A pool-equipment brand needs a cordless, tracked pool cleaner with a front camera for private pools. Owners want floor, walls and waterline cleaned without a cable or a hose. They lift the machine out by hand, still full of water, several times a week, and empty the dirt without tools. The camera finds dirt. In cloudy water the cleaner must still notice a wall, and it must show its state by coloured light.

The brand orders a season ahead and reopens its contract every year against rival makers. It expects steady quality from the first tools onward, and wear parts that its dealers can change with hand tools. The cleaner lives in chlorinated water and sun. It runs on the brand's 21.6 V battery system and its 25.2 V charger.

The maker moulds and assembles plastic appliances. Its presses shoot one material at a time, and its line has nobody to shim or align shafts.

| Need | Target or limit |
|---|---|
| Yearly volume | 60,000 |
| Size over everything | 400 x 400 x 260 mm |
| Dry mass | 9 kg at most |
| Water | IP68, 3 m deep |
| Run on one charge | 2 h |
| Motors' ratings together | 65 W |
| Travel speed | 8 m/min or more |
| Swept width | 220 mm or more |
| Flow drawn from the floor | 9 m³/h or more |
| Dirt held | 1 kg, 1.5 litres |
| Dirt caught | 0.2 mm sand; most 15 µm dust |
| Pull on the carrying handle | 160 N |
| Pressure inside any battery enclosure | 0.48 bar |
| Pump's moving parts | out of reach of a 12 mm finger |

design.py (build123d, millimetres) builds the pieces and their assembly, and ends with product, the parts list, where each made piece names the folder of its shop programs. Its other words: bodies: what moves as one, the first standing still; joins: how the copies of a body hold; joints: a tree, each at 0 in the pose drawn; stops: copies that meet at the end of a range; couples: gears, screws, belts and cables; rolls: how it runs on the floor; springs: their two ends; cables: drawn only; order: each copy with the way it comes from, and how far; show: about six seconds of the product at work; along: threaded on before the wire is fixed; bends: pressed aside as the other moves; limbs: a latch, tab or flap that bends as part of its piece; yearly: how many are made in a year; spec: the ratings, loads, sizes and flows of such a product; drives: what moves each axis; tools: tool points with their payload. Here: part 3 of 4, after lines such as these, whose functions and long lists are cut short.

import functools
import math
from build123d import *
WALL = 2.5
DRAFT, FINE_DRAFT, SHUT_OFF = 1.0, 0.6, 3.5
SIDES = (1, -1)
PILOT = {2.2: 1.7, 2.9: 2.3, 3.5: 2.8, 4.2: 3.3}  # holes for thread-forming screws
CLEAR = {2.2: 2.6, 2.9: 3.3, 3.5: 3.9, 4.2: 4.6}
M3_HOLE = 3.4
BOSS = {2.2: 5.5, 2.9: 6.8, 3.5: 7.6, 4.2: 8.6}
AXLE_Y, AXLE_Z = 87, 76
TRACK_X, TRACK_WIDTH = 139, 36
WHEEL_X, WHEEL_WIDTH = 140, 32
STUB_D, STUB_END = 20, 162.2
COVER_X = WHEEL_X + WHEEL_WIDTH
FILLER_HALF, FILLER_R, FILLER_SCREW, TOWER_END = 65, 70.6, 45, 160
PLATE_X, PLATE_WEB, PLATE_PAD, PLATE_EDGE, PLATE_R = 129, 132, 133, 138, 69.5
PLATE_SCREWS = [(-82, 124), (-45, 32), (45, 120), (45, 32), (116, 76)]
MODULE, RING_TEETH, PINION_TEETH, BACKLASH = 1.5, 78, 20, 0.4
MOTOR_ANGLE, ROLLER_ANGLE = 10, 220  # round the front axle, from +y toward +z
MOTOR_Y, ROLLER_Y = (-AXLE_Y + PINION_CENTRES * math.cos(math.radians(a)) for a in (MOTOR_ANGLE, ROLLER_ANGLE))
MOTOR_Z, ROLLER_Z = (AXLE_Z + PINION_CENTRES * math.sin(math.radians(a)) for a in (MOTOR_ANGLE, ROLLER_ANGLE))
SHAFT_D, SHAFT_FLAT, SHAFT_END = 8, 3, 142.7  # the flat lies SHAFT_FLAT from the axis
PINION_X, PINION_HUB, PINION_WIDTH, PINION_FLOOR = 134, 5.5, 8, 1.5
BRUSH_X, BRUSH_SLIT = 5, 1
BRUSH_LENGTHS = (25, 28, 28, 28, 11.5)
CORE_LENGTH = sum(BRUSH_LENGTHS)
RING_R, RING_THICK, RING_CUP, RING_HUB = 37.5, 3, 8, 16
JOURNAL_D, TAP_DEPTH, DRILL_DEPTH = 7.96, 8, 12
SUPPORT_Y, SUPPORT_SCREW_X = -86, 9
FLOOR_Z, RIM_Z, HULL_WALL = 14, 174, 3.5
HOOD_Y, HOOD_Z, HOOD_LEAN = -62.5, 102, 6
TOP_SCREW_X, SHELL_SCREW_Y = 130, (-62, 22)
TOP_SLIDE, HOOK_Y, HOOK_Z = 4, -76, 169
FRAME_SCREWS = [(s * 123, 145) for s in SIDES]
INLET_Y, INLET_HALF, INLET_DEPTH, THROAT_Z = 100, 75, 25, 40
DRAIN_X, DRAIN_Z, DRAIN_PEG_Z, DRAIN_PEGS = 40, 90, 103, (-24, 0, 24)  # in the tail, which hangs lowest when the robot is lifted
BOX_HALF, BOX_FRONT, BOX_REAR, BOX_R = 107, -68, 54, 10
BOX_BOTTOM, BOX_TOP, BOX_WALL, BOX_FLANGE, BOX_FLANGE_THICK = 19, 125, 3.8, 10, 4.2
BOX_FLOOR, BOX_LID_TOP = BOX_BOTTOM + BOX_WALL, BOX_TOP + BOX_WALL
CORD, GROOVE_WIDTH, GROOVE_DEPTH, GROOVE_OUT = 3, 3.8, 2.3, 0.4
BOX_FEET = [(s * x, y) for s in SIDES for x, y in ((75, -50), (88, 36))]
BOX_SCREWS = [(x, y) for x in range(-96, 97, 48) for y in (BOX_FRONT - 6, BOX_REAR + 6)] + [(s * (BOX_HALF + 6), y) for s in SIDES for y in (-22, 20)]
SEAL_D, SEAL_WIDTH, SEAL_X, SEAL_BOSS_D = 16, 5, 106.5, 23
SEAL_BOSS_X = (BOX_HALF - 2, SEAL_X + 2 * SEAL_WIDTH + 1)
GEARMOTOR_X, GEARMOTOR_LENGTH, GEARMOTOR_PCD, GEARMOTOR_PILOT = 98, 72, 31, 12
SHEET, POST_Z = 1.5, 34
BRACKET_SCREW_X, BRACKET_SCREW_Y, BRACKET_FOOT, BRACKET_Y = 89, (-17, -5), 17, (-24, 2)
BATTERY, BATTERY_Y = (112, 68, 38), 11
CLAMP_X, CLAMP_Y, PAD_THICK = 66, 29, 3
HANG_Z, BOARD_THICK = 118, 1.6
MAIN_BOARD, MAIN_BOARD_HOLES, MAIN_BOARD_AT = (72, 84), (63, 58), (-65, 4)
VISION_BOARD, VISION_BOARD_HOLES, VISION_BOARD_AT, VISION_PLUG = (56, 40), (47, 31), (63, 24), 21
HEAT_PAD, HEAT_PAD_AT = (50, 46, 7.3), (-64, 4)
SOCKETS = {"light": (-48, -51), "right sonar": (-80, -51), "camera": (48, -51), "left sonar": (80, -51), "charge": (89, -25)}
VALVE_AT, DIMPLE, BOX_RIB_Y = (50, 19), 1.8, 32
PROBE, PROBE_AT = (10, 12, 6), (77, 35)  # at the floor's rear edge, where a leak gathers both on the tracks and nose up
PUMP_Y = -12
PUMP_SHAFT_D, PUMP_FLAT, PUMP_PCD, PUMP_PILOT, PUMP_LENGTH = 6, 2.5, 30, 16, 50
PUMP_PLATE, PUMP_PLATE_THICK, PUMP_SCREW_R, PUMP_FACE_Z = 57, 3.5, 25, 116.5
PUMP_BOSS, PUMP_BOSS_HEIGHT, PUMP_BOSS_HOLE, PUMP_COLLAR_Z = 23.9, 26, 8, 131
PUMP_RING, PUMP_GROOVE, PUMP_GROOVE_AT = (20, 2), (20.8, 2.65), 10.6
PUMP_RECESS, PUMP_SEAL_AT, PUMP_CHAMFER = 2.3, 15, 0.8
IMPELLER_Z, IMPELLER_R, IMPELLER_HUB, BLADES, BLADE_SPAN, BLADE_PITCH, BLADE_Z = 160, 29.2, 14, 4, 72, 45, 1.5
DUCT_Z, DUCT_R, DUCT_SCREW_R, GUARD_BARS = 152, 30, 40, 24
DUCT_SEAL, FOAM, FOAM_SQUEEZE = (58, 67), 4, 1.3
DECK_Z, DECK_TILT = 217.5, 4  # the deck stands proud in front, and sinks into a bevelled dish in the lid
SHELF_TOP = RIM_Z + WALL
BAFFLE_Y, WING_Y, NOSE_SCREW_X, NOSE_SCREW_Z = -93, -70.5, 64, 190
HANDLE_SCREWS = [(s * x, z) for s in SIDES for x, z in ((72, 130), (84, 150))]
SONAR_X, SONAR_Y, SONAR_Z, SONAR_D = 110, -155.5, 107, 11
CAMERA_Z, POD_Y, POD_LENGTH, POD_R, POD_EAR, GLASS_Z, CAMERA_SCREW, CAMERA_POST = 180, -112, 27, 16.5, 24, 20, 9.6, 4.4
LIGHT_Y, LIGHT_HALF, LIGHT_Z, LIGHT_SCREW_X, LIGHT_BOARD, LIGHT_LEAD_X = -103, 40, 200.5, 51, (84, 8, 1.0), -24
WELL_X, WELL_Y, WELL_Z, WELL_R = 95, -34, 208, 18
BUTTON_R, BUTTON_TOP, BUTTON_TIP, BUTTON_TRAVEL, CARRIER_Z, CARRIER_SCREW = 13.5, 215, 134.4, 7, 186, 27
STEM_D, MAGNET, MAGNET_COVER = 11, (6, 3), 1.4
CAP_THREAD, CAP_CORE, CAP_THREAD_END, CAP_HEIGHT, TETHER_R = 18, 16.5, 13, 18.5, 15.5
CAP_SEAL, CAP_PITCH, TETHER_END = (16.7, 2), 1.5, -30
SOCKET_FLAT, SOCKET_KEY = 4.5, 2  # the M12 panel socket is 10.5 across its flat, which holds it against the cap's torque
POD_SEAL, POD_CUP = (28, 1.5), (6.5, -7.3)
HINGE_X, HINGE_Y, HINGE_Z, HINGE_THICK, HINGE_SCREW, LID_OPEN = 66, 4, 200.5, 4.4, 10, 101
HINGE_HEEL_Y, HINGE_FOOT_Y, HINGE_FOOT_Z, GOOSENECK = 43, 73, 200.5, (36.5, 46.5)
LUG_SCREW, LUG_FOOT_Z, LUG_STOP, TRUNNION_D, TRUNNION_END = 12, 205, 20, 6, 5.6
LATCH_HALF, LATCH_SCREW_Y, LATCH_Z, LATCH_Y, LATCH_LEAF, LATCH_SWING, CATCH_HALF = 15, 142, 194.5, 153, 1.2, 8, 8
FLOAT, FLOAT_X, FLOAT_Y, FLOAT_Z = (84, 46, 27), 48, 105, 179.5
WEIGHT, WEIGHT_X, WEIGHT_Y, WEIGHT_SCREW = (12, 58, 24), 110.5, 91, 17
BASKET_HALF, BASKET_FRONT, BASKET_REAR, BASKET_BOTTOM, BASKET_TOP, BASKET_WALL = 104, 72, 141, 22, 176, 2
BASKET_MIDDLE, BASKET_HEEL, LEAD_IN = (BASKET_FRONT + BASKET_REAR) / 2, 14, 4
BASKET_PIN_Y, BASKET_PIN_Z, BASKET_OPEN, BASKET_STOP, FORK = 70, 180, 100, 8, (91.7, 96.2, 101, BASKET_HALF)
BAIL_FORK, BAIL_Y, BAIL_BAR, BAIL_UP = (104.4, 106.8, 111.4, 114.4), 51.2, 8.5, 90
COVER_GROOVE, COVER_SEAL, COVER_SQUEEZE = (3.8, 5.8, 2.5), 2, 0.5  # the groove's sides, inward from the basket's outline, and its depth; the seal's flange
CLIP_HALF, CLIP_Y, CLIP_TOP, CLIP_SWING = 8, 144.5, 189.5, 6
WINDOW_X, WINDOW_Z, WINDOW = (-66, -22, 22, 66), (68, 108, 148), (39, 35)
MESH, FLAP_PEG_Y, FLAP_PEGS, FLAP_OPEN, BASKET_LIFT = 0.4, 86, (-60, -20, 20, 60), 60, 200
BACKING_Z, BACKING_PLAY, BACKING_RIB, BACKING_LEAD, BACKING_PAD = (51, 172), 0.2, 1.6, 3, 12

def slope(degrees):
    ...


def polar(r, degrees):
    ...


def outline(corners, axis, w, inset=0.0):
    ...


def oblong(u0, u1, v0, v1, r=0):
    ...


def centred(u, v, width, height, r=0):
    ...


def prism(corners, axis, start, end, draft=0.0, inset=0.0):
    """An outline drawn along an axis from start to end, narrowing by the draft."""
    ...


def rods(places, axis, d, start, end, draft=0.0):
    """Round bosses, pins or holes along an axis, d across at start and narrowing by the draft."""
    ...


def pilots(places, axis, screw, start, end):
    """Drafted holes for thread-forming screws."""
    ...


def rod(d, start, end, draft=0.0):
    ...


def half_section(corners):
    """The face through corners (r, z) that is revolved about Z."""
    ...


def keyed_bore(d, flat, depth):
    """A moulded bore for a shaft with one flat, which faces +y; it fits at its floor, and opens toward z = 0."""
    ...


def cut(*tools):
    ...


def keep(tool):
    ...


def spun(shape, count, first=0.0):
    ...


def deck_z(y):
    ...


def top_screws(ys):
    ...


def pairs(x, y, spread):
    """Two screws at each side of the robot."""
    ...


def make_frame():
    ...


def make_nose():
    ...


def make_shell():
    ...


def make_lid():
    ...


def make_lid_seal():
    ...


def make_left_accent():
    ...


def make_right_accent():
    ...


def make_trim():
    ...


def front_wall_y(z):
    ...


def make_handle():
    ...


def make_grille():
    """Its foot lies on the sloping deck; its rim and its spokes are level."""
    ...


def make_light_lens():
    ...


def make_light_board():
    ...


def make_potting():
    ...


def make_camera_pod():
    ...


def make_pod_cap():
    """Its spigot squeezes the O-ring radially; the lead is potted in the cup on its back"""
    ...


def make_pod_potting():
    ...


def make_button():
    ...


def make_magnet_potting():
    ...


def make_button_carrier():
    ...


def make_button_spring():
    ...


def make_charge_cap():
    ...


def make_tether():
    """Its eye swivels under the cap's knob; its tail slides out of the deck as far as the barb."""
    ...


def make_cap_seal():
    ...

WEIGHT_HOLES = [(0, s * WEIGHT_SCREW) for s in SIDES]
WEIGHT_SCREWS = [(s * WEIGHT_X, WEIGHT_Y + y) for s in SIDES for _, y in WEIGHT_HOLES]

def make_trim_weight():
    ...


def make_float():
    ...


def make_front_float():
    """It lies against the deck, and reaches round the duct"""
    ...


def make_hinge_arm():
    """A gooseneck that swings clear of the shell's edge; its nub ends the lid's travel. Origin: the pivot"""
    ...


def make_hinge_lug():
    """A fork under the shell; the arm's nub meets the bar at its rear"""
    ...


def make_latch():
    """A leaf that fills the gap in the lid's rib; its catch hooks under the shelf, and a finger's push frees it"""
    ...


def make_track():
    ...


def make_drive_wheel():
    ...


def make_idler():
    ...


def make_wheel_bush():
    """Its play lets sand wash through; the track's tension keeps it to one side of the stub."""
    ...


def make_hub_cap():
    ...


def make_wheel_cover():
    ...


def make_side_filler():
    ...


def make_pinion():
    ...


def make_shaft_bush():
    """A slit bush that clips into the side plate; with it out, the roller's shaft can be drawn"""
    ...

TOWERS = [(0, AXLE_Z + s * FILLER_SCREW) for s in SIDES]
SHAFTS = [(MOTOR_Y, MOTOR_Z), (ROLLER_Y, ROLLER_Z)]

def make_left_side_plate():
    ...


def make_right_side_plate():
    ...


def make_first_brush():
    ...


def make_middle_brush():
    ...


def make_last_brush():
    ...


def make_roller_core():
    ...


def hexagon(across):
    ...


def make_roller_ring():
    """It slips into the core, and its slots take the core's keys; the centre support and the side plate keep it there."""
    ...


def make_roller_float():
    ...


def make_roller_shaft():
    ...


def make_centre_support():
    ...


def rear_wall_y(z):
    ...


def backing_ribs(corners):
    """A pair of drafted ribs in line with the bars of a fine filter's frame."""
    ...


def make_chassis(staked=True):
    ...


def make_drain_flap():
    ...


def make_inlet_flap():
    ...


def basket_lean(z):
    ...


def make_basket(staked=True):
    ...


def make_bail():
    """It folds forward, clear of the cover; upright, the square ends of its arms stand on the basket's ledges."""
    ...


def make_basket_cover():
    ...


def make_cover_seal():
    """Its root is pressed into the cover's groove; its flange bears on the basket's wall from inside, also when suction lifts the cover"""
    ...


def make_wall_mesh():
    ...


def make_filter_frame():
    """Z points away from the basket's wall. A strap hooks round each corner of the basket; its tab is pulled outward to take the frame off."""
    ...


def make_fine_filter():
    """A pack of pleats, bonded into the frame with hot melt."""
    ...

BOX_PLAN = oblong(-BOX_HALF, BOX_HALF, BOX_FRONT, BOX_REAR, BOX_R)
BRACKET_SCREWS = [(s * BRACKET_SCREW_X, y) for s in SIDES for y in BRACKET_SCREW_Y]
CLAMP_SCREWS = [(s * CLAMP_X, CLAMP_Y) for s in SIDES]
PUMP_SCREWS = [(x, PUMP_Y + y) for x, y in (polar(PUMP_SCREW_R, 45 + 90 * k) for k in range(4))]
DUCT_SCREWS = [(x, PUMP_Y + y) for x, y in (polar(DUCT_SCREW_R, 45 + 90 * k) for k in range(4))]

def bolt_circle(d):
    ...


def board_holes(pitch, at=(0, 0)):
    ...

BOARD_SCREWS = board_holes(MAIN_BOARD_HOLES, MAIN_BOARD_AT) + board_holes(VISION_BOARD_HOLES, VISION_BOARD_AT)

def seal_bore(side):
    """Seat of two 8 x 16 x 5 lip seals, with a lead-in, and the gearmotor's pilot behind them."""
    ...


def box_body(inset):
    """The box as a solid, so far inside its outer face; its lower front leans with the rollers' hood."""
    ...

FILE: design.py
def make_motor_box():
    with BuildPart() as box:
        add([box_body(0), prism(BOX_PLAN, "z", BOX_TOP, BOX_TOP - BOX_FLANGE_THICK, DRAFT, -BOX_FLANGE)])
        fillet(box.faces().filter_by(Plane.XY).sort_by(Axis.Z)[-2].inner_wires()[0].edges(), BOX_WALL / 2)
        add(rods(BOX_SCREWS, "z", BOSS[2.9], BOX_TOP - 2, BOX_TOP - 11, DRAFT))
        for s in SIDES:
            add(rods([(MOTOR_Y, MOTOR_Z)], "x", SEAL_BOSS_D, s * SEAL_BOSS_X[0], s * SEAL_BOSS_X[1], DRAFT))
        cut(box_body(BOX_WALL), *(seal_bore(s) for s in SIDES))
        cut(prism(BOX_PLAN, "z", BOX_TOP, BOX_TOP - GROOVE_DEPTH, 0, -GROOVE_OUT - GROOVE_WIDTH / 2) - prism(BOX_PLAN, "z", BOX_TOP, BOX_TOP - 3, 0, GROOVE_WIDTH / 2 - GROOVE_OUT))
        # Blind feet and posts: no screw pierces the wall
        add(rods(BOX_FEET, "z", BOSS[3.5], BOX_BOTTOM + 1, FLOOR_Z + HULL_WALL, DRAFT) + rods(BOX_FEET, "z", BOSS[3.5], BOX_FLOOR - 1, 30.5, DRAFT))
        add(rods(BRACKET_SCREWS + CLAMP_SCREWS, "z", BOSS[2.9] + 0.3, BOX_FLOOR - 1, POST_Z, DRAFT))
        # The battery's cradle
        cradle = [centred(s * (BATTERY[0] / 2 + 1.3), -4, 2, 28) for s in SIDES] + [centred(0, BATTERY_Y + s * (BATTERY[1] / 2 + 1.3), 80, 2) for s in SIDES]
        add([prism(rib, "z", BOX_FLOOR - 1, BOX_FLOOR + 7, DRAFT) for rib in cradle])
        cut(rods(BOX_FEET, "z", PILOT[3.5], FLOOR_Z, 28), rods(BRACKET_SCREWS + CLAMP_SCREWS, "z", PILOT[2.9], POST_Z, BOX_FLOOR), rods(BOX_SCREWS, "z", PILOT[2.9], BOX_TOP, BOX_TOP - 11))
    return box.part


def make_box_gasket():
    path = outline(BOX_PLAN, "z", 0, -GROOVE_OUT)
    with BuildPart() as gasket:
        with BuildSketch(Plane(path @ 0, z_dir=path % 0)):
            Circle(CORD / 2)
        sweep(path=path)
    return gasket.part


def make_box_lid():
    top, pump, bore = BOX_LID_TOP, [(0, PUMP_Y)], PUMP_BOSS + 0.1
    ribs = [oblong(-BOX_HALF, BOX_HALF, y - 1, y + 1) for y in (BOX_FRONT + 1, BOX_RIB_Y, BOX_REAR - 1)]
    ribs += [oblong(s * x - 1, s * x + 1, BOX_FRONT + 1, BOX_REAR - 1) for s in SIDES for x in (64, BOX_HALF - 1)]
    edge, head, tip = BOX_REAR + BOX_FLANGE, BACKING_Z[1], BACKING_Z[1] + BACKING_LEAD
    face = edge - (head - top) * slope(FINE_DRAFT)
    fin = [(edge, top), (face, head), (face - BACKING_LEAD, tip), (BOX_REAR, tip), (BOX_RIB_Y, top + 6), (BOX_RIB_Y, top)]
    with BuildPart() as lid:
        add(prism(BOX_PLAN, "z", BOX_TOP, top, 0, -BOX_FLANGE))
        add([prism(rib, "z", top - 1, top + 6, DRAFT) for rib in ribs])
        add(backing_ribs(fin))  # they back the front fine filter's upper edge
        add(prism(BOX_PLAN, "z", BOX_TOP, BOX_TOP - 3, 3, BOX_WALL + 0.3) - prism(BOX_PLAN, "z", BOX_TOP, BOX_TOP - 3, -1, BOX_WALL + 2.3))
        add(rods(pump, "z", bore + 6, top - 1, PUMP_COLLAR_Z, DRAFT) + rods(DUCT_SCREWS, "z", BOSS[3.5] + 0.4, top - 1, DUCT_Z, DRAFT)
            + rods(BOARD_SCREWS, "z", BOSS[2.9], BOX_TOP + 1, HANG_Z, DRAFT) + rods(PUMP_SCREWS, "z", BOSS[2.9], BOX_TOP + 1, PUMP_FACE_Z + PUMP_PLATE_THICK, DRAFT))
        cut(rods(pump, "z", bore, BOX_TOP, PUMP_COLLAR_Z), rods(pump, "z", bore + 1.2, BOX_TOP, BOX_TOP + 1.4, 25),  # for the pump plate's boss and O-ring
            rods([(-WELL_X, WELL_Y)], "z", STEM_D + 3, top, top - DIMPLE, 20),  # the button's magnet comes down in here
            pilots(DUCT_SCREWS, "z", 3.5, DUCT_Z, top + 1), rods(PUMP_SCREWS + BOARD_SCREWS, "z", PILOT[2.9], HANG_Z, BOX_TOP + 1.5),
            rods(BOX_SCREWS, "z", CLEAR[2.9], BOX_TOP, top), rods([*SOCKETS.values(), VALVE_AT], "z", 12.3, BOX_TOP, top))  # M12 x 1.5 panel sockets and valve
    return lid.part


BRACKET_BEND_Z = POST_Z + 2 * SHEET
BRACKET_FACE = [(BRACKET_Y[1], BRACKET_BEND_Z), (BRACKET_Y[1], 52, 3), (MOTOR_Y + 18, MOTOR_Z + 18, 3), (MOTOR_Y - 17, MOTOR_Z + 18, 3),
                (MOTOR_Y - 17, MOTOR_Z - 18, 3), (BRACKET_Y[0], 48, 3), (BRACKET_Y[0], BRACKET_BEND_Z)]
BRACKET_HOLES = [(MOTOR_Y + u, MOTOR_Z + v) for u, v in bolt_circle(GEARMOTOR_PCD)]


def make_left_motor_bracket():
    x, z = GEARMOTOR_X, POST_Z
    with BuildPart() as bracket:
        add(prism(BRACKET_FACE, "x", x, x + SHEET))
        add(prism([(x, z + 6), (x, z + SHEET, SHEET), (x - BRACKET_FOOT, z + SHEET), (x - BRACKET_FOOT, z), (x + SHEET, z, 2 * SHEET), (x + SHEET, z + 6)], "y", *BRACKET_Y))
        cut(rods([(MOTOR_Y, MOTOR_Z)], "x", GEARMOTOR_PILOT + 0.2, x, x + SHEET), rods(BRACKET_HOLES, "x", M3_HOLE, x, x + SHEET),
            rods([(BRACKET_SCREW_X, y) for y in BRACKET_SCREW_Y], "z", M3_HOLE, z, z + SHEET))
    return bracket.part


def make_right_motor_bracket():
    with BuildPart() as bracket:
        add(mirror(make_left_motor_bracket(), Plane.YZ, mode=Mode.PRIVATE))
    return bracket.part


PUMP_MOTOR_HOLES = [polar(PUMP_PCD / 2, 90 * k) for k in range(4)]
PUMP_PLATE_HOLES = [(x, y - PUMP_Y) for x, y in PUMP_SCREWS] + PUMP_MOTOR_HOLES


def make_pump_plate():
    """One turned piece centres the motor's pilot and both 6 x 16 x 5 lip seals; its boss leads the motor's heat through the lid into the pump's flow."""
    r, top, thick, (root, width) = PUMP_BOSS / 2, PUMP_BOSS_HEIGHT, PUMP_PLATE_THICK, PUMP_GROOVE
    with BuildPart() as plate:
        revolve(half_section([(0, 0), (PUMP_PLATE / 2, 0), (PUMP_PLATE / 2, thick), (r, thick), (r, top - PUMP_CHAMFER), (r - PUMP_CHAMFER, top), (0, top)]), Axis.Z)
        cut(rod(PUMP_BOSS + 1, PUMP_GROOVE_AT, PUMP_GROOVE_AT + width) - rod(root, 0, top))
        cut(rod(PUMP_BOSS_HOLE, 0, top), rod(PUMP_PILOT, 0, PUMP_RECESS), rod(SEAL_D, PUMP_SEAL_AT, top))
        cut(rod(PUMP_PILOT + PUMP_CHAMFER, 0, PUMP_CHAMFER / 2, 45), rod(SEAL_D + PUMP_CHAMFER, top, top - PUMP_CHAMFER, math.degrees(math.atan(0.5))))
        cut(rods(PUMP_PLATE_HOLES, "z", M3_HOLE, 0, thick))
    return plate.part


CLAMP_TOP = BOX_FLOOR + BATTERY[2] + PAD_THICK - 1


def make_battery_clamp():
    x = BATTERY[0] / 2
    right = [(x + 1, CLAMP_TOP, 1), (x + 2, POST_Z, 3), (CLAMP_X + 6, POST_Z), (CLAMP_X + 6, POST_Z + WALL), (x + 2 + WALL, POST_Z + WALL, 1), (x + 1 + WALL, CLAMP_TOP + WALL, 3)]
    with BuildPart() as clamp:
        add(prism(right + [(-c[0], *c[1:]) for c in right[::-1]], "y", CLAMP_Y - 13, CLAMP_Y + 13))
        keep(prism(centred(0, CLAMP_Y, 160, 25), "z", POST_Z, CLAMP_TOP + 5, DRAFT))
        cut(rods(CLAMP_SCREWS, "z", CLEAR[2.9], POST_Z, POST_Z + WALL))
    return clamp.part


PAD = centred(0, 0, 100, 20, 2)


def make_battery_pad():
    with BuildPart() as pad:
        add(prism(PAD, "z", 0, PAD_THICK))
    return pad.part


def board(size, pitch):
    with BuildPart() as part:
        with BuildSketch():
            RectangleRounded(*size, 3)
            with Locations(board_holes(pitch)):
                Circle(1.6, mode=Mode.SUBTRACT)
        extrude(amount=BOARD_THICK)
    return part.part


def make_main_board():
    return board(MAIN_BOARD, MAIN_BOARD_HOLES)


def blade_sections(section):
    """Upright sections along a blade's left-hand helix: turned anticlockwise from above, it lifts the water and tightens its screw."""
    angles = [BLADE_SPAN * k / 4 for k in range(5)]
    return [outline([(r, z + BLADE_Z + BLADE_PITCH * a / 360) for r, z in section], "y", 0).rotate(Axis.Z, -a) for a in angles]


def make_impeller():
    with BuildPart() as impeller:
        revolve(half_section([(0, 0), (6.7, 0), (6.5, IMPELLER_HUB, 1.5), (0, IMPELLER_HUB)]), Axis.Z)
        add(spun(Solid.make_loft(blade_sections(oblong(5, IMPELLER_R, -1, 1))), BLADES))
        cut(keyed_bore(PUMP_SHAFT_D, PUMP_FLAT, IMPELLER_HUB - WALL), rod(M3_HOLE, 0, IMPELLER_HUB))
    return impeller.part


def under_deck(depth):
    """The place on the pump's axis so far under the deck's face, leaning as the deck does."""
    return Pos(0, PUMP_Y, deck_z(PUMP_Y) - depth) * Rot(-DECK_TILT, 0, 0)


def over_duct():
    """The room over the duct's rim, which leans with the deck and presses into the seal under it."""
    return Pos(0, -PUMP_Y, -DUCT_Z) * under_deck(WALL + FOAM - FOAM_SQUEEZE) * rod(4 * DUCT_R, 0, 12)


def make_duct():
    height = DECK_Z - DUCT_Z
    taper = height * slope(FINE_DRAFT)
    with BuildPart() as duct:
        with BuildSketch():
            Circle(DUCT_SCREW_R + 5.5)
            with PolarLocations(DUCT_SCREW_R, 4, 45):
                Circle(CLEAR[3.5] / 2, mode=Mode.SUBTRACT)
        extrude(amount=WALL)
        revolve(half_section([(0, 1), (DUCT_R + 5.5, 1), (DUCT_R + 5.5, WALL), (DUCT_R + 3, WALL + 2.5), (DUCT_R + 3 - taper, height), (0, height)]), Axis.Z)
        revolve(half_section([(0, 0), (DUCT_R + 4.5, 0), (DUCT_R + 0.1, 0.01, 4), (DUCT_R + 0.1 - taper, height), (0, height)]), Axis.Z, mode=Mode.SUBTRACT)  # bell mouth
        cut(over_duct())
        # Between the posts, bars keep fingers from the impeller
        bars = spun(prism(centred(DUCT_SCREW_R, 0, 4.4, 2.2, 0.9), "z", 0, BOX_LID_TOP + 0.4 - DUCT_Z, FINE_DRAFT), GUARD_BARS, 45)
        add([bar for k, bar in enumerate(bars) if k % (GUARD_BARS // 4)])
    return duct.part


def make_duct_seal():
    with BuildPart() as seal:
        with BuildSketch():
            Circle(DUCT_SEAL[1] / 2)
            Circle(DUCT_SEAL[0] / 2, mode=Mode.SUBTRACT)
        extrude(amount=FOAM)
    return seal.part


# ---------------------------------------------------------------- Bought parts

def pan_screw(d, length, head, height, point):
    with BuildPart() as screw:
        revolve(half_section([(0, -length), (0.1 * d if point > 1 else d / 2 - point, -length), (d / 2, point - length), (d / 2, 0), (head / 2, 0),
                              (head / 2, 0.55 * height), (0.33 * head, height), (0, height)]), Axis.Z)
        with BuildSketch(Plane.XY.offset(height)):
            for turn in (0, 90):
                Rectangle(0.5 * head, 0.12 * head, rotation=turn)
        extrude(amount=-0.5 * height, mode=Mode.SUBTRACT)
    return screw.part


def make_tapping_screw(d, length):
    return pan_screw(d, length, 1.9 * d, 0.83 * d, 0.8 * d)


def make_machine_screw(d, length):
    return pan_screw(d, length, *{3: (5.6, 2.4), 4: (8, 3.1)}[d], 0.12 * d)


def make_dowel(d, length):
    with BuildPart() as dowel:
        add(rod(d, 0, length))
        chamfer(dowel.edges().filter_by(GeomType.CIRCLE), 0.1 * d)
    return dowel.part


def make_box_socket():
    with BuildPart() as socket:  # M12 x 1.5 into the lid, M12 x 1 for the plug
        add([rod(12, -11, 13), prism(hexagon(17), "z", 0, 4)])
        cut(rod(8.2, 13, 6))
    return socket.part


def make_lead_plug():
    with BuildPart() as plug_body:
        revolve(half_section([(0, 7), (4, 7), (4, 13), (6, 13), (6, 6), (7.5, 6), (7.5, 17), (5.5, 17), (5.5, 24), (3.5, 28), (0, 28)]), Axis.Z)
    return plug_body.part


def make_relief_valve():
    with BuildPart() as valve:  # M12 x 1.5
        add([rod(12, -10, 0), prism(hexagon(17), "z", 0, 4), rod(15, 4, 9)])
    return valve.part


def make_heat_pad():
    with BuildPart() as pad:
        Box(*HEAT_PAD, align=(Align.CENTER, Align.CENTER, Align.MIN))
    return pad.part


def make_lock_nut():
    with BuildPart() as nut:
        add(prism(hexagon(18), "z", 0, 6))
        cut(rod(12, 0, 6))
    return nut.part


def make_lip_seal(shaft):
    with BuildPart() as seal:
        r, out = shaft / 2, SEAL_D / 2 + 0.08
        revolve(half_section([(r + 0.5, 0), (out, 0), (out, SEAL_WIDTH), (out - 1.2, SEAL_WIDTH), (out - 1.2, 1.4), (r + 1.4, 1.4), (r + 1.4, 4.4), (r + 0.4, 4.4), (r - 0.15, 3.4)]), Axis.Z)
    return seal.part


def make_gearmotor():
    with BuildPart() as motor:
        add([rod(37, 0, -27), rod(36, -27, -GEARMOTOR_LENGTH), rod(GEARMOTOR_PILOT, 0, 8)])
        chamfer(motor.edges().sort_by(Axis.Z)[-1], 0.6)
        cut(rod(SHAFT_D + 0.1, 8, -12), rods(bolt_circle(GEARMOTOR_PCD), "z", 3, 0, -7))
    return motor.part


def output_shaft(d, flat, flat_from, end, thread):
    with BuildPart() as shaft:
        add(rod(d, -11.9, end))
        chamfer(shaft.edges().sort_by(Axis.Z)[-1], 0.5)
        cut(prism(oblong(-d, d, flat, d), "z", flat_from, end), rod(thread, end, end - 9))
    return shaft.part


def make_gearmotor_shaft():
    return output_shaft(SHAFT_D, SHAFT_FLAT, PINION_X - GEARMOTOR_X, SHAFT_END - GEARMOTOR_X, 4)


PUMP_SHAFT_END = IMPELLER_Z + IMPELLER_HUB - WALL - PUMP_FACE_Z

def make_pump_motor():
    with BuildPart() as motor:
        add([rod(42, 0, -PUMP_LENGTH), rod(PUMP_PILOT - 0.06, 0, 2)])
        cut(rod(PUMP_SHAFT_D + 0.1, 2, -12), rods(PUMP_MOTOR_HOLES, "z", 3, 0, -7))
    return motor.part


def make_pump_shaft():
    return output_shaft(PUMP_SHAFT_D, PUMP_FLAT, IMPELLER_Z - PUMP_FACE_Z, PUMP_SHAFT_END, 3)


def make_battery():
    with BuildPart() as battery:
        Box(*BATTERY, align=(Align.CENTER, Align.CENTER, Align.MIN))
        fillet(battery.edges().filter_by(Axis.Y), 8)
    return battery.part


def make_desiccant():
    with BuildPart() as bag:
        Box(60, 28, 8, align=(Align.CENTER, Align.CENTER, Align.MIN))
        fillet(bag.edges().filter_by(Axis.X), 3)
    return bag.part


def make_water_probe():
    with BuildPart() as probe:
        Box(*PROBE, align=(Align.CENTER, Align.CENTER, Align.MIN))
        fillet(probe.edges().filter_by(Axis.Z), 1)
        add(rods([(s * 2.5, 1.5) for s in SIDES], "y", 1.5, 0, PROBE[1] / 2 + 5))
    return probe.part


def make_vision_module():
    with BuildPart() as module:
        add(board(VISION_BOARD, VISION_BOARD_HOLES))
        add([prism(centred(0, 0, 26, 24), "z", BOARD_THICK, 5), *(prism(centred(s * VISION_PLUG, 0, 6, 14), "z", BOARD_THICK, 7) for s in SIDES)])
    return module.part


def make_camera():
    with BuildPart() as camera:
        revolve(half_section([(0, 0), (12.5, 0), (12.5, BOARD_THICK), (6, BOARD_THICK), (6, 10), (7, 10), (7, 15), (5.5, 15), (4, 13.6), (2, 14.6), (0, 14.9)]), Axis.Z)  # M12 x 0.5 lens
        cut(rods([(s * CAMERA_SCREW, 0) for s in SIDES], "z", CLEAR[2.2], 0, BOARD_THICK))
    return camera.part


def make_disc(d, thick):
    with BuildPart() as disc:
        add(rod(d, 0, thick))
        chamfer(disc.edges().filter_by(GeomType.CIRCLE), 0.2)
    return disc.part


def make_o_ring(bore, cord):
    with BuildPart() as seal:
        Torus((bore + cord) / 2, cord / 2)
    return seal.part


def make_sonar():
    with BuildPart() as sonar:
        revolve(half_section([(0, 0), (SONAR_D / 2, 0, 0.6), (SONAR_D / 2, -7.5), (SONAR_D / 2 + 1, -7.5), (SONAR_D / 2 + 1, -13), (0, -13)]), Axis.Z)
    return sonar.part


SOCKET_TOP = CAP_HEIGHT - WALL - 1.6


def make_charge_socket():
    with BuildPart() as socket:
        revolve(half_section([(0, -18), (4, -18), (4, -12), (6, -12), (6, 0), (11, 0), (11, 2), (CAP_THREAD / 2, 2), (CAP_THREAD / 2, SOCKET_TOP - 2.5),
                              (8, SOCKET_TOP - 2), (8, SOCKET_TOP), (5.5, SOCKET_TOP), (5.5, 4), (0, 4)]), Axis.Z)
        add(rods([(s * 2.5, 0) for s in SIDES], "z", 1.6, 4, 11))
        add(prism(centred(0, 5, SOCKET_KEY, SOCKET_KEY), "z", 4, SOCKET_TOP - 1))  # the plug enters one way round only
        cut(prism(oblong(SOCKET_FLAT, 7, -7, 7), "z", 0, -12))
    return socket.part


# ---------------------------------------------------------------- Places

def axle(side, x, y, z, turn=0.0):
    """A piece whose Z points outward at that side, turned about +x."""
    return Pos(side * x, y, z) * Rot(0, side * 90, 0) * Rot(0, 0, side * turn)


def inboard(side, x, y, z, turn=0.0):
    return axle(side, x, y, z, turn) * Rot(0, 180, 0)


def facing_nose(x, y, z):
    return Pos(x, y, z) * Rot(90, 0, 0)


def from_above(places, z):
    return [Pos(x, y, z) for x, y in places]


def from_below(places, z):
    return [Pos(x, y, z) * Rot(180, 0, 0) for x, y in places]


def from_behind(x, y, z):
    return Pos(x, y, z) * Rot(-90, 0, 0)


MOTOR_TURN, ROLLER_TURN = (a * (1 - RING_TEETH / PINION_TEETH) for a in (MOTOR_ANGLE, ROLLER_ANGLE))
GEAR_PLACES = [(MOTOR_Y, MOTOR_Z, MOTOR_TURN), (ROLLER_Y, ROLLER_Z, ROLLER_TURN)]
WHEELS = [(s, y) for y in (-AXLE_Y, AXLE_Y) for s in SIDES]


def brush_places(k):
    """Ring k of each roller; both rollers are stacked toward +x."""
    return [axle(1, start + sum(BRUSH_LENGTHS[:k]), ROLLER_Y, ROLLER_Z, ROLLER_TURN) for start in (BRUSH_X, -BRUSH_X - CORE_LENGTH)]


def basket_face(turn):
    """What lies at the basket's front wall, or turned round to its rear wall."""
    return Pos(0, BASKET_MIDDLE, 0) * Rot(0, 0, turn) * Pos(0, -BASKET_MIDDLE, 0)


def wall_mesh_place(turn):
    return basket_face(turn) * Pos(0, BASKET_FRONT + BASKET_WALL + basket_lean(WINDOW_Z[1]), WINDOW_Z[1]) * Rot(FINE_DRAFT, 0, 0)


def filter_place(turn):
    return basket_face(turn) * facing_nose(0, BASKET_FRONT + basket_lean(WINDOW_Z[1]), WINDOW_Z[1]) * Rot(FINE_DRAFT, 0, 0)


def on_box_lid(*names):
    return from_above([SOCKETS[name] for name in names], BOX_LID_TOP)


if __name__ == "__main__":
    screw_22, screw_29, long_29 = make_tapping_screw(2.2, 6.5), make_tapping_screw(2.9, 9.5), make_tapping_screw(2.9, 13)
    screw_35, long_35, screw_42 = make_tapping_screw(3.5, 13), make_tapping_screw(3.5, 16), make_tapping_screw(4.2, 16)
    roller_float, box_socket, lead_plug = make_roller_float(), make_box_socket(), make_lead_plug()
    screw_m3, long_m3, screw_m4, long_m4 = make_machine_screw(3, 6), make_machine_screw(3, 8), make_machine_screw(4, 8), make_machine_screw(4, 10)
    track, drive_wheel, idler, wheel_bush, hub_cap = make_track(), make_drive_wheel(), make_idler(), make_wheel_bush(), make_hub_cap()
    wheel_cover, filler, pinion, shaft_bush = make_wheel_cover(), make_side_filler(), make_pinion(), make_shaft_bush()
    first_brush, middle_brush, last_brush = make_first_brush(), make_middle_brush(), make_last_brush()
    roller_core, roller_ring, roller_shaft = make_roller_core(), make_roller_ring(), make_roller_shaft()
    gearmotor, gearmotor_shaft, drive_seal, pump_seal = make_gearmotor(), make_gearmotor_shaft(), make_lip_seal(SHAFT_D), make_lip_seal(PUMP_SHAFT_D)
    lock_nut, sonar, weight, foam = make_lock_nut(), make_sonar(), make_trim_weight(), make_float()
    hinge_arm, hinge_lug, basket_pin, drain_flap = make_hinge_arm(), make_hinge_lug(), make_dowel(3, 12), make_drain_flap()
    bail_pin, wall_mesh, filter_frame, fine_filter, lid_seal = make_dowel(3, 10), make_wall_mesh(), make_filter_frame(), make_fine_filter(), make_lid_seal()
    pod, well, pump = facing_nose(0, POD_Y, CAMERA_Z), Pos(WELL_X, WELL_Y, WELL_Z), Pos(0, PUMP_Y, PUMP_FACE_Z)
    assembly = Compound(children=[
        Pos() * make_chassis(),  # Chassis-1
        Pos() * make_frame(),  # Frame-1
        Pos() * make_shell(),  # Shell-1
        Pos() * make_nose(),  # Nose-1
        Pos() * make_lid(),  # Lid-1
        Pos() * make_handle(),  # Handle-1
        Pos() * make_trim(),  # Trim-1
        Pos() * make_left_accent(),  # Left accent-1
        Pos() * make_right_accent(),  # Right accent-1
        under_deck(0) * make_grille(),  # Grille-1
        *[facing_nose(s * SONAR_X, SONAR_Y, SONAR_Z) * sonar for s in SIDES],  # Sonar
        *[from_behind(x, front_wall_y(z) + HULL_WALL, z) * long_35 for x, z in HANDLE_SCREWS],  # Handle screw
        *[from_behind(s * NOSE_SCREW_X, BAFFLE_Y + 0.9, NOSE_SCREW_Z) * screw_35 for s in SIDES],  # Nose screw
        *[place * screw_35 for place in from_below(top_screws(SHELL_SCREW_Y), RIM_Z)],  # Shell screw
        *[place * screw_35 for place in from_below(FRAME_SCREWS, HOOK_Z)],  # Frame screw
        *[Pos(s * WEIGHT_X, WEIGHT_Y, FLOOR_Z + HULL_WALL) * weight for s in SIDES],  # Trim weight
        *[place * long_m4 for place in from_below(WEIGHT_SCREWS, FLOOR_Z)],  # Weight screw
        Pos() * make_front_float(),  # Front float-1
        Pos(0, 0, SHELF_TOP) * lid_seal,  # Lid seal-1
        Pos(0, 0, SHELF_TOP + FOAM) * Rot(0, 180, 0) * lid_seal,  # Lid seal-2
        # Camera and light
        pod * make_camera_pod(),  # Camera pod-1
        pod * Pos(0, 0, GLASS_Z) * make_disc(18, 2),  # Camera glass-1
        pod * Pos(0, 0, CAMERA_POST) * make_camera(),  # Camera-1
        pod * Pos(0, 0, 1.2) * make_o_ring(*POD_SEAL),  # Pod seal-1
        pod * make_pod_cap(),  # Pod cap-1
        pod * make_pod_potting(),  # Pod potting-1
        *[pod * Pos(s * CAMERA_SCREW, 0, CAMERA_POST + BOARD_THICK) * screw_22 for s in SIDES],  # Camera screw
        *[from_behind(s * POD_EAR, POD_Y + WALL, CAMERA_Z) * long_29 for s in SIDES],  # Pod screw
        Pos() * make_light_lens(),  # Light lens-1
        Pos(0, LIGHT_Y, LIGHT_Z + 1.5) * make_light_board(),  # Light board-1
        Pos(0, LIGHT_Y, LIGHT_Z) * make_potting(),  # Potting-1
        *[place * screw_22 for place in from_below([(s * LIGHT_SCREW_X, LIGHT_Y) for s in SIDES], LIGHT_Z)],  # Light screw
        # Button and charging socket
        Pos(-WELL_X, WELL_Y, WELL_Z) * make_button(),  # Button-1
        Pos(-WELL_X, WELL_Y, BUTTON_TIP + MAGNET_COVER) * make_disc(*MAGNET),  # Magnet-1
        Pos(-WELL_X, WELL_Y, BUTTON_TIP) * make_magnet_potting(),  # Magnet potting-1
        Pos(-WELL_X, WELL_Y, CARRIER_Z + WALL) * make_button_spring(),  # Button spring-1
        Pos(-WELL_X, WELL_Y, CARRIER_Z) * make_button_carrier(),  # Button carrier-1
        *[place * screw_35 for place in from_below([(-WELL_X, WELL_Y + s * CARRIER_SCREW) for s in SIDES], CARRIER_Z)],  # Carrier screw
        well * make_charge_socket(),  # Charging socket-1
        well * Pos(0, 0, -WALL - 6) * lock_nut,  # Socket nut-1
        well * Pos(0, 0, CAP_HEIGHT - WALL - CAP_SEAL[1]) * make_cap_seal(),  # Cap seal-1
        well * make_charge_cap(),  # Charging cap-1
        well * make_tether(),  # Tether-1
        # Lid
        *[Pos(s * HINGE_X, HINGE_Y, HINGE_Z) * hinge_arm for s in SIDES],  # Hinge arm
        *[Pos(s * HINGE_X, HINGE_Y, HINGE_Z) * hinge_lug for s in SIDES],  # Hinge lug
        *[place * screw_29 for place in from_below(pairs(HINGE_X, HINGE_FOOT_Y, HINGE_SCREW), HINGE_FOOT_Z)],  # Arm screw
        *[place * screw_29 for place in from_below(pairs(HINGE_X, HINGE_Y, LUG_SCREW), LUG_FOOT_Z)],  # Lug screw
        Pos() * make_latch(),  # Latch-1
        *[place * screw_29 for place in from_below([(s * HINGE_SCREW, LATCH_SCREW_Y) for s in SIDES], LATCH_Z)],  # Latch screw
        *[Pos(s * FLOAT_X, FLOAT_Y, FLOAT_Z) * foam for s in SIDES],  # Float
        # Basket and flaps
        Pos() * make_basket(),  # Basket-1
        Pos() * make_basket_cover(),  # Basket cover-1
        Pos(0, 0, BASKET_TOP - COVER_GROOVE[2] - COVER_SEAL) * make_cover_seal(),  # Cover seal-1
        *[inboard(s, FORK[3], BASKET_PIN_Y, BASKET_PIN_Z) * basket_pin for s in SIDES],  # Basket pin
        Pos() * make_bail(),  # Bail-1
        *[inboard(s, BAIL_FORK[3], BASKET_MIDDLE, BASKET_PIN_Z) * bail_pin for s in SIDES],  # Bail pin
        wall_mesh_place(0) * wall_mesh,  # Front mesh-1
        wall_mesh_place(180) * wall_mesh,  # Rear mesh-1
        *[filter_place(turn) * filter_frame for turn in (0, 180)],  # Filter frame
        *[filter_place(turn) * fine_filter for turn in (0, 180)],  # Fine filter
        Pos(0, FLAP_PEG_Y, THROAT_Z + BASKET_WALL) * make_inlet_flap(),  # Inlet flap-1
        *[from_behind(s * DRAIN_X, rear_wall_y(DRAIN_PEG_Z), DRAIN_PEG_Z) * Rot(-DRAFT, 0, 0) * drain_flap for s in SIDES],  # Drain flap
        # Sealed box
        Pos() * make_motor_box(),  # Motor box-1
        Pos(0, 0, BOX_TOP - GROOVE_DEPTH + CORD / 2) * make_box_gasket(),  # Box gasket-1
        Pos() * make_box_lid(),  # Box lid-1
        *[place * long_29 for place in from_above(BOX_SCREWS, BOX_LID_TOP)],  # Box screw
        *[place * screw_35 for place in from_below(BOX_FEET, FLOOR_Z)],  # Foot screw
        *[axle(s, SEAL_X + k * SEAL_WIDTH, MOTOR_Y, MOTOR_Z) * drive_seal for k in (0, 1) for s in SIDES],  # Drive seal
        *[axle(s, GEARMOTOR_X, MOTOR_Y, MOTOR_Z) * gearmotor for s in SIDES],  # Gearmotor
        *[axle(s, GEARMOTOR_X, MOTOR_Y, MOTOR_Z, MOTOR_TURN) * gearmotor_shaft for s in SIDES],  # Gearmotor shaft
        Pos() * make_left_motor_bracket(),  # Left motor bracket-1
        Pos() * make_right_motor_bracket(),  # Right motor bracket-1
        *[axle(s, GEARMOTOR_X + SHEET, y, z) * screw_m3 for s in SIDES for y, z in BRACKET_HOLES],  # Gearmotor screw
        *[place * screw_29 for place in from_above(BRACKET_SCREWS, POST_Z + SHEET)],  # Bracket screw
        Pos(0, BATTERY_Y, BOX_FLOOR) * make_battery(),  # Battery-1
        Pos(0, CLAMP_Y, CLAMP_TOP - PAD_THICK) * make_battery_pad(),  # Battery pad-1
        Pos() * make_battery_clamp(),  # Battery clamp-1
        *[place * screw_29 for place in from_above(CLAMP_SCREWS, POST_Z + WALL)],  # Clamp screw
        Pos(0, MOTOR_Y + 3, BOX_FLOOR) * make_desiccant(),  # Desiccant-1
        Pos(*PROBE_AT, BOX_FLOOR) * make_water_probe(),  # Water probe-1
        Pos(*MAIN_BOARD_AT, HANG_Z) * Rot(180, 0, 0) * make_main_board(),  # Main board-1
        Pos(*VISION_BOARD_AT, HANG_Z) * Rot(180, 0, 0) * make_vision_module(),  # Vision module-1
        *[place * screw_29 for place in from_below(BOARD_SCREWS, HANG_Z - BOARD_THICK)],  # Board screw
        Pos(*HEAT_PAD_AT, HANG_Z) * make_heat_pad(),  # Heat pad-1
        *[place * box_socket for place in on_box_lid("left sonar", "right sonar")],  # Box socket
        *[place * box_socket for place in on_box_lid("light")],  # Light socket
        *[place * box_socket for place in on_box_lid("camera")],  # Camera socket
        *[place * box_socket for place in on_box_lid("charge")],  # Power socket
        Pos(*VALVE_AT, BOX_LID_TOP) * make_relief_valve(),  # Relief valve-1
        *[place * lock_nut for place in from_above([*SOCKETS.values(), VALVE_AT], BOX_TOP - 6)],  # Box socket nut
        *[place * lead_plug for place in on_box_lid("left sonar", "right sonar")],  # Lead plug
        *[place * lead_plug for place in on_box_lid("light")],  # Light plug
        *[place * lead_plug for place in on_box_lid("camera")],  # Camera plug
        *[place * lead_plug for place in on_box_lid("charge")],  # Power plug
        # Pump
        pump * make_pump_motor(),  # Pump motor-1
        pump * make_pump_shaft(),  # Pump shaft-1
        pump * make_pump_plate(),  # Pump plate-1
        pump * Pos(0, 0, PUMP_GROOVE_AT + PUMP_GROOVE[1] / 2) * make_o_ring(*PUMP_RING),  # Pump plate seal-1
        *[pump * place * long_m3 for place in from_above(PUMP_MOTOR_HOLES, PUMP_PLATE_THICK)],  # Pump motor screw
        *[place * screw_29 for place in from_below(PUMP_SCREWS, PUMP_FACE_Z)],  # Pump plate screw
        *[pump * Pos(0, 0, PUMP_SEAL_AT + k * SEAL_WIDTH) * pump_seal for k in (0, 1)],  # Pump seal
        Pos(0, PUMP_Y, IMPELLER_Z) * make_impeller(),  # Impeller-1
        Pos(0, PUMP_Y, IMPELLER_Z + IMPELLER_HUB) * long_m3,  # Impeller screw-1
        Pos(0, PUMP_Y, DUCT_Z) * make_duct(),  # Duct-1
        under_deck(WALL + FOAM - FOAM_SQUEEZE) * make_duct_seal(),  # Duct seal-1
        *[place * screw_35 for place in from_above(DUCT_SCREWS, DUCT_Z + WALL)],  # Duct screw
        # Rollers
        Pos() * make_centre_support(),  # Centre support-1
        *[place * screw_29 for place in from_below([(s * SUPPORT_SCREW_X, SUPPORT_Y) for s in SIDES], HOOD_Z - WALL)],  # Support screw
        *[axle(s, 0, *GEAR_PLACES[1]) * roller_shaft for s in SIDES],  # Roller shaft
        *[axle(s, BRUSH_X + CORE_LENGTH / 2, *GEAR_PLACES[1]) * roller_core for s in SIDES],  # Roller core
        *[axle(s, BRUSH_X + CORE_LENGTH / 2, *GEAR_PLACES[1]) * roller_float for s in SIDES],  # Roller float
        *[axle(s, BRUSH_X - RING_THICK, *GEAR_PLACES[1]) * roller_ring for s in SIDES],  # Roller ring
        *[inboard(s, BRUSH_X + CORE_LENGTH + RING_THICK, *GEAR_PLACES[1]) * roller_ring for s in SIDES],  # Roller ring
        *[place * first_brush for place in brush_places(0)],  # First brush
        *[place * middle_brush for k in (1, 2, 3) for place in brush_places(k)],  # Middle brush
        *[place * last_brush for place in brush_places(4)],  # Last brush
        # Tracks
        Pos() * make_left_side_plate(),  # Left side plate-1
        Pos() * make_right_side_plate(),  # Right side plate-1
        *[axle(s, PLATE_PAD, y, z) * screw_35 for s in SIDES for y, z in PLATE_SCREWS],  # Plate screw
        *[axle(s, PLATE_WEB, y, z) * shaft_bush for y, z in SHAFTS for s in SIDES],  # Shaft bush
        *[axle(s, COVER_X, 0, AXLE_Z, 90 - 90 * s) * filler for s in SIDES],  # Side filler
        *[inboard(s, TOWER_END - WALL, y, z) * screw_35 for s in SIDES for y, z in TOWERS],  # Filler screw
        *[axle(s, PINION_X, *place) * pinion for place in GEAR_PLACES for s in SIDES],  # Pinion
        *[axle(s, SHAFT_END + PINION_FLOOR, y, z) * screw_m4 for y, z in SHAFTS for s in SIDES],  # Pinion screw
        *[axle(s, WHEEL_X, -AXLE_Y, AXLE_Z) * drive_wheel for s in SIDES],  # Drive wheel
        *[axle(s, WHEEL_X, AXLE_Y, AXLE_Z) * idler for s in SIDES],  # Idler
        *[axle(s, WHEEL_X, y, AXLE_Z) * wheel_bush for s, y in WHEELS],  # Wheel bush
        *[axle(s, STUB_END, y, AXLE_Z) * hub_cap for s, y in WHEELS],  # Hub cap
        *[axle(s, STUB_END + WALL, y, AXLE_Z) * screw_42 for s, y in WHEELS],  # Hub screw
        *[axle(s, TRACK_X, 0, AXLE_Z) * track for s in SIDES],  # Track
        *[axle(s, COVER_X, y, AXLE_Z) * wheel_cover for s, y in WHEELS],  # Wheel cover
    ])


# ---------------------------------------------------------------- Product

GLOSS, GREY, SILVER, BLACK = "#38393c plastic", "#77787b paint", "#939496 plastic", "#1b1b1d plastic"
GREEN, WHITE, RUBBER = "#45d6a6 plastic", "#f0f0ee plastic", "#262628 plastic"
ACETAL = "acetal (POM)"
MADE = {
    "Chassis": ("ABS", BLACK), "Frame": ("ABS", GREY), "Shell": ("ASA", GLOSS), "Nose": ("ASA", GLOSS), "Lid": ("ASA", GLOSS),
    "Handle": ("PC-ABS", "#2a2b2d plastic"), "Trim": ("ASA", GREEN), "Left accent": ("ASA", GREEN), "Right accent": ("ASA", GREEN), "Grille": ("ASA", GREEN),
    "Trim weight": ("stainless steel 304", "stainless steel"), "Camera pod": ("PC", "#2a2b2d plastic"), "Pod cap": ("PC", BLACK),
    "Light lens": ("PC", "#aeb4ff plastic"), "Light board": ("FR4", "white plastic"), "Button": ("ASA", GLOSS),
    "Button spring": ("stainless steel 304", "stainless steel"), "Button carrier": (ACETAL, WHITE), "Cap seal": ("silicone", WHITE),
    "Charging cap": ("ASA", BLACK), "Tether": ("TPE", RUBBER), "Hinge arm": ("PBT-GF30", BLACK), "Hinge lug": (ACETAL, BLACK), "Latch": (ACETAL, BLACK),
    "Float": ("foam", "#c9ccd0 plastic"), "Front float": ("foam", "#c9ccd0 plastic"), "Lid seal": ("foam", RUBBER), "Duct seal": ("foam", RUBBER), "Bail": ("PP-GF30", BLACK),
    "Basket": ("PP", WHITE), "Basket cover": ("PP", WHITE), "Cover seal": ("foam", RUBBER), "Filter frame": ("ABS", WHITE), "Inlet flap": ("silicone", RUBBER), "Drain flap": ("silicone", RUBBER),
    "Motor box": ("PBT-GF30", BLACK), "Box gasket": ("silicone", "#c8502a plastic"), "Box lid": ("PBT-GF30", BLACK),
    "Left motor bracket": ("stainless steel 304", "stainless steel"), "Right motor bracket": ("stainless steel 304", "stainless steel"),
    "Battery pad": ("foam", RUBBER), "Battery clamp": ("ABS", BLACK), "Main board": ("FR4", "green plastic"), "Pump plate": ("aluminium 6061-T6", "aluminium"),
    "Impeller": ("PP-GF30", "#e8dcb0 plastic"), "Duct": ("PP-GF30", BLACK), "Centre support": (ACETAL, BLACK),
    "Roller shaft": ("stainless steel 316", "stainless steel"), "Roller core": ("PP", BLACK), "Roller ring": (ACETAL, WHITE), "Roller float": ("foam", "#c9ccd0 plastic"),
    "First brush": ("TPE", RUBBER), "Middle brush": ("TPE", RUBBER), "Last brush": ("TPE", RUBBER),
    "Left side plate": ("ABS", "#3c3d40 plastic"), "Right side plate": ("ABS", "#3c3d40 plastic"), "Shaft bush": (ACETAL, WHITE), "Side filler": ("ABS", SILVER),
    "Pinion": ("PBT-GF30", WHITE), "Drive wheel": (ACETAL, BLACK), "Idler": (ACETAL, BLACK), "Wheel bush": (ACETAL, WHITE), "Hub cap": ("PBT-GF30", WHITE),
    "Track": ("TPE", RUBBER), "Wheel cover": ("ABS", SILVER),
}
STANDARD = {
    "TAPPING 2.2x6.5": ("Camera screw", "Light screw"),
    "TAPPING 2.9x9.5": ("Arm screw", "Lug screw", "Latch screw", "Bracket screw", "Clamp screw", "Board screw", "Pump plate screw", "Support screw"),
    "TAPPING 2.9x13": ("Pod screw", "Box screw"),
    "TAPPING 3.5x13": ("Carrier screw", "Nose screw", "Frame screw", "Shell screw", "Foot screw", "Duct screw", "Filler screw", "Plate screw"),
    "TAPPING 3.5x16": ("Handle screw",), "TAPPING 4.2x16": ("Hub screw",),
    "ISO7045 M3x6": ("Gearmotor screw",), "ISO7045 M3x8": ("Impeller screw", "Pump motor screw"), "ISO7045 M4x8": ("Pinion screw",), "ISO7045 M4x10": ("Weight screw",),
    "ISO4035 M12x1.5": ("Socket nut", "Box socket nut"),
}


def thread(male, d, pitch, start, end, at=(0, 0)):
    return {"male": male, "d": d, "pitch": pitch, "from": [*at, start], "to": [*at, end]}


GEARMOTOR = "brushless geared motor 37 mm, 21.6 V 8 W, 51:1, 90 rpm, Hall sensors, 8 mm stainless shaft"
PUMP_MOTOR = "brushless motor 42 mm, 21.6 V 49 W, 2800 rpm, Hall sensors, two ball bearings, 6 mm stainless shaft"
# Each kind of lead has its own coding (IEC 61076-2), so that no plug goes into another's socket
CODINGS = {("Box socket", "Lead plug"): ("A-coded, 4 poles 4 A", WHITE), ("Light socket", "Light plug"): ("B-coded, 3 poles 4 A", "#2a6fc9 plastic"),
           ("Camera socket", "Camera plug"): ("D-coded, 4 poles 4 A", GREEN), ("Power socket", "Power plug"): ("T-coded, 2 poles 12 A", "#c0281e plastic")}
PIECES = {name: {"folder": name.lower().replace(" ", "_"), "material": material, "finish": finish} for name, (material, finish) in MADE.items()}
for name in ("Chassis", "Basket"):
    PIECES[name]["set"] = True  # their studs are heat-staked over the flaps
PIECES |= {name: {"bought": size, "finish": "stainless steel", "material": "stainless steel 316"} for size, names in STANDARD.items() for name in names}
PIECES |= {
    "Magnet": {"bought": "MAGNET {}x{}".format(*MAGNET)}, "Pod seal": {"bought": "ORING {}x{}".format(*POD_SEAL), "material": "rubber EPDM"},
    "Pump plate seal": {"bought": "ORING {}x{}".format(*PUMP_RING), "material": "rubber EPDM"},
    "Relief valve": {"bought": "IP68 relief valve for battery cases, M12 x 1.5, with O-ring, opens outward at 0.3 bar", "finish": "#e0a020 plastic", "material": "PBT-GF30", "grams": 5,
                     "threads": [thread(True, 12, 1.5, 0, -10)]},
    "Heat pad": {"bought": "thermal gap pad 50 x 46, 3 W/mK, self-adhesive", "finish": "#8fa3c8 plastic", "material": "silicone", "grams": 47},
    # The knurl under its outer end is left undrawn
    "Basket pin": {"bought": "knurled pin 3 x 12", "finish": "stainless steel", "material": "stainless steel 316", "grams": 0.7},
    "Bail pin": {"bought": "knurled pin 3 x 10", "finish": "stainless steel", "material": "stainless steel 316", "grams": 0.6},
    "Gearmotor": {"bought": GEARMOTOR, "finish": "steel", "material": "steel", "grams": 370, "threads": [thread(False, 3, 0.5, 0, -7, at) for at in bolt_circle(GEARMOTOR_PCD)]},
    "Gearmotor shaft": {"bought": GEARMOTOR, "finish": "stainless steel", "material": "stainless steel 316", "grams": 22,
                        "threads": [thread(False, 4, 0.7, SHAFT_END - GEARMOTOR_X, SHAFT_END - GEARMOTOR_X - 9)]},
    "Pump motor": {"bought": PUMP_MOTOR, "finish": "blackened steel", "material": "steel", "grams": 360,
                   "threads": [thread(False, 3, 0.5, 0, -7, at) for at in PUMP_MOTOR_HOLES]},
    "Pump shaft": {"bought": PUMP_MOTOR, "finish": "stainless steel", "material": "stainless steel 316", "grams": 15,
                   "threads": [thread(False, 3, 0.5, PUMP_SHAFT_END, PUMP_SHAFT_END - 9)]},
    "Drive seal": {"bought": "rotary shaft lip seal 8 x 16 x 5", "finish": "black rubber", "material": "rubber NBR", "grams": 1.5},
    "Pump seal": {"bought": "rotary shaft lip seal 6 x 16 x 5", "finish": "black rubber", "material": "rubber NBR", "grams": 1.5},
    "Battery": {"bought": "lithium-ion battery pack 21.6 V 4.6 Ah, 6S2P 18650, with protection board and thermistor", "finish": "#2a6fc9 plastic", "grams": 650},
    "Desiccant": {"bought": "silica gel bag 10 g, self-adhesive", "finish": "#c8a878 plastic", "material": "paper", "grams": 11},
    "Water probe": {"bought": "water leak probe, two stainless pins, self-adhesive, with lead and 2-pin PH plug", "finish": WHITE, "material": "ABS", "grams": 3},
    "Vision module": {"bought": "vision processor module 5 V 2 W, USB camera input, UART", "finish": "green plastic", "grams": 25},
    "Camera": {"bought": "USB camera module 5 V 0.5 W with M12 lens", "finish": "#3b3390 plastic", "grams": 9},
    "Camera glass": {"bought": "glass window 18 x 2", "finish": "clear", "material": "glass", "grams": 1.3},
    "Sonar": {"bought": "potted underwater ultrasonic distance sensor 5 V 0.1 W, 3.3 V echo, with lead", "finish": "#77787b plastic", "material": "ABS", "grams": 12},
    "Potting": {"bought": "polyurethane potting resin", "finish": "clear", "material": "resin", "grams": 6},
    "Magnet potting": {"bought": "polyurethane potting resin", "finish": "clear", "material": "resin", "grams": 0.1},
    "Pod potting": {"bought": "polyurethane potting resin", "finish": "clear", "material": "resin", "grams": 0.1},
    "Charging socket": {"bought": "IP68 keyed two-pole charging socket 30 V 5 A, M12 x 1.5 with a flat, with lead", "finish": BLACK, "material": "PBT-GF30", "grams": 14,
                        "threads": [thread(True, 12, 1.5, 0, -12), thread(True, CAP_THREAD, CAP_PITCH, 2, SOCKET_TOP - 2.5)]},
    # A fine filter clips over each wall of windows: 0.12 m2 of pleats in all. Without them the basket takes leaves and algae on its mesh alone
    "Front mesh": {"bought": "polypropylene filter mesh 180 um", "finish": "#c4c8cc plastic", "material": "PP", "grams": 3},
    "Rear mesh": {"bought": "polypropylene filter mesh 180 um", "finish": "#c4c8cc plastic", "material": "PP", "grams": 3},
    "Fine filter": {"bought": "pleated polyester filter medium 10 um, 6 mm pleats, cut to size", "finish": "#e6e2d6 plastic", "material": "PET", "grams": 16},
}
for (socket, lead), (coding, colour) in CODINGS.items():
    PIECES[socket] = {"bought": f"IP68 M12 panel socket, {coding}, with O-ring and pigtail", "finish": colour, "material": "PBT-GF30", "grams": 7,
                      "threads": [thread(True, 12, 1.5, 0, -11), thread(True, 12, 1, 4, 13)]}
    PIECES[lead] = {"bought": f"IP68 M12 cable plug, {coding}, with O-ring and strain relief", "finish": colour, "material": "PBT-GF30", "grams": 10,
                    "threads": [thread(False, 12, 1, 6, 13)]}
PIECES["Trim weight"]["threads"] = [thread(False, 4, 0.7, 0, TAP_DEPTH, at) for at in WEIGHT_HOLES]
PIECES["Charging cap"]["threads"] = [thread(False, CAP_THREAD, CAP_PITCH, 2.4, CAP_THREAD_END)]
PIECES["Roller shaft"]["threads"] = [thread(False, 4, 0.7, SHAFT_END, SHAFT_END - TAP_DEPTH)]


def copies(name, *numbers):
    """Copies by number: one number counts them all."""
    return [f"{name}-{k}" for k in (range(1, numbers[0] + 1) if len(numbers) == 1 else numbers)]


UP, DOWN, AHEAD, ASTERN, LEFT, RIGHT = [0, 0, 1], [0, 0, -1], [0, -1, 0], [0, 1, 0], [1, 0, 0], [-1, 0, 0]


def put(names, way=None, travel=30):
    return {"put": [names] if isinstance(names, str) else names} | ({"from": way, "travel": travel} if way else {})


def group(name, *steps):
    return {"group": name, "steps": list(steps)}


def hinge(name, at, axis=LEFT, on="hull", **more):
    return {"name": name, "type": "hinge", "on": on, "moves": name, "at": list(at), "axis": axis, **more}


RATIO = RING_TEETH / PINION_TEETH
BODIES = {
    "hull": [],
    "impeller": ["Pump shaft-1", "Impeller-1", "Impeller screw-1"],
    "lid": ["Lid-1", "Latch-1", *copies("Hinge arm", 2), *copies("Arm screw", 4), *copies("Latch screw", 2), *copies("Float", 2)],
    "button": ["Button-1", "Magnet-1", "Magnet potting-1"],
    "cap": ["Charging cap-1", "Cap seal-1"],
    "basket": ["Basket-1", *copies("Filter frame", 2), *copies("Fine filter", 2), "Inlet flap-1", "Front mesh-1", "Rear mesh-1", *copies("Basket pin", 2), *copies("Bail pin", 2)],
    "basket cover": ["Basket cover-1", "Cover seal-1"],
    "bail": ["Bail-1"],
}
JOINTS = [
    hinge("impeller", (0, PUMP_Y, IMPELLER_Z), UP),
    hinge("lid", (0, HINGE_Y, HINGE_Z), range=[0, LID_OPEN], after={"latch": LATCH_SWING}, holds_by="hand"),
    {"name": "button", "type": "slide", "on": "hull", "moves": "button", "at": [-WELL_X, WELL_Y, WELL_Z], "axis": DOWN, "range": [0, BUTTON_TRAVEL]},
    {"name": "cap", "type": "screw", "on": "hull", "moves": "cap", "at": [WELL_X, WELL_Y, WELL_Z], "axis": UP, "pitch": CAP_PITCH, "range": [0, 7 * 360], "comes_out": True,
     "holds_by": ["Cap seal-1", "Charging socket-1"]},
    {"name": "basket", "type": "slide", "on": "hull", "moves": "basket", "at": [0, INLET_Y, THROAT_Z], "axis": UP, "range": [0, BASKET_LIFT], "comes_out": True,
     "after": {"lid": LID_OPEN}, "holds_by": "hand"},
    hinge("basket cover", (0, BASKET_PIN_Y, BASKET_PIN_Z), on="basket", range=[0, BASKET_OPEN], after={"lid": LID_OPEN, "basket": BASKET_LIFT, "clip": CLIP_SWING}, holds_by="hand"),
    hinge("bail", (0, BASKET_MIDDLE, BASKET_PIN_Z), RIGHT, on="basket", range=[0, BAIL_UP], after={"lid": LID_OPEN}, holds_by="hand"),
]
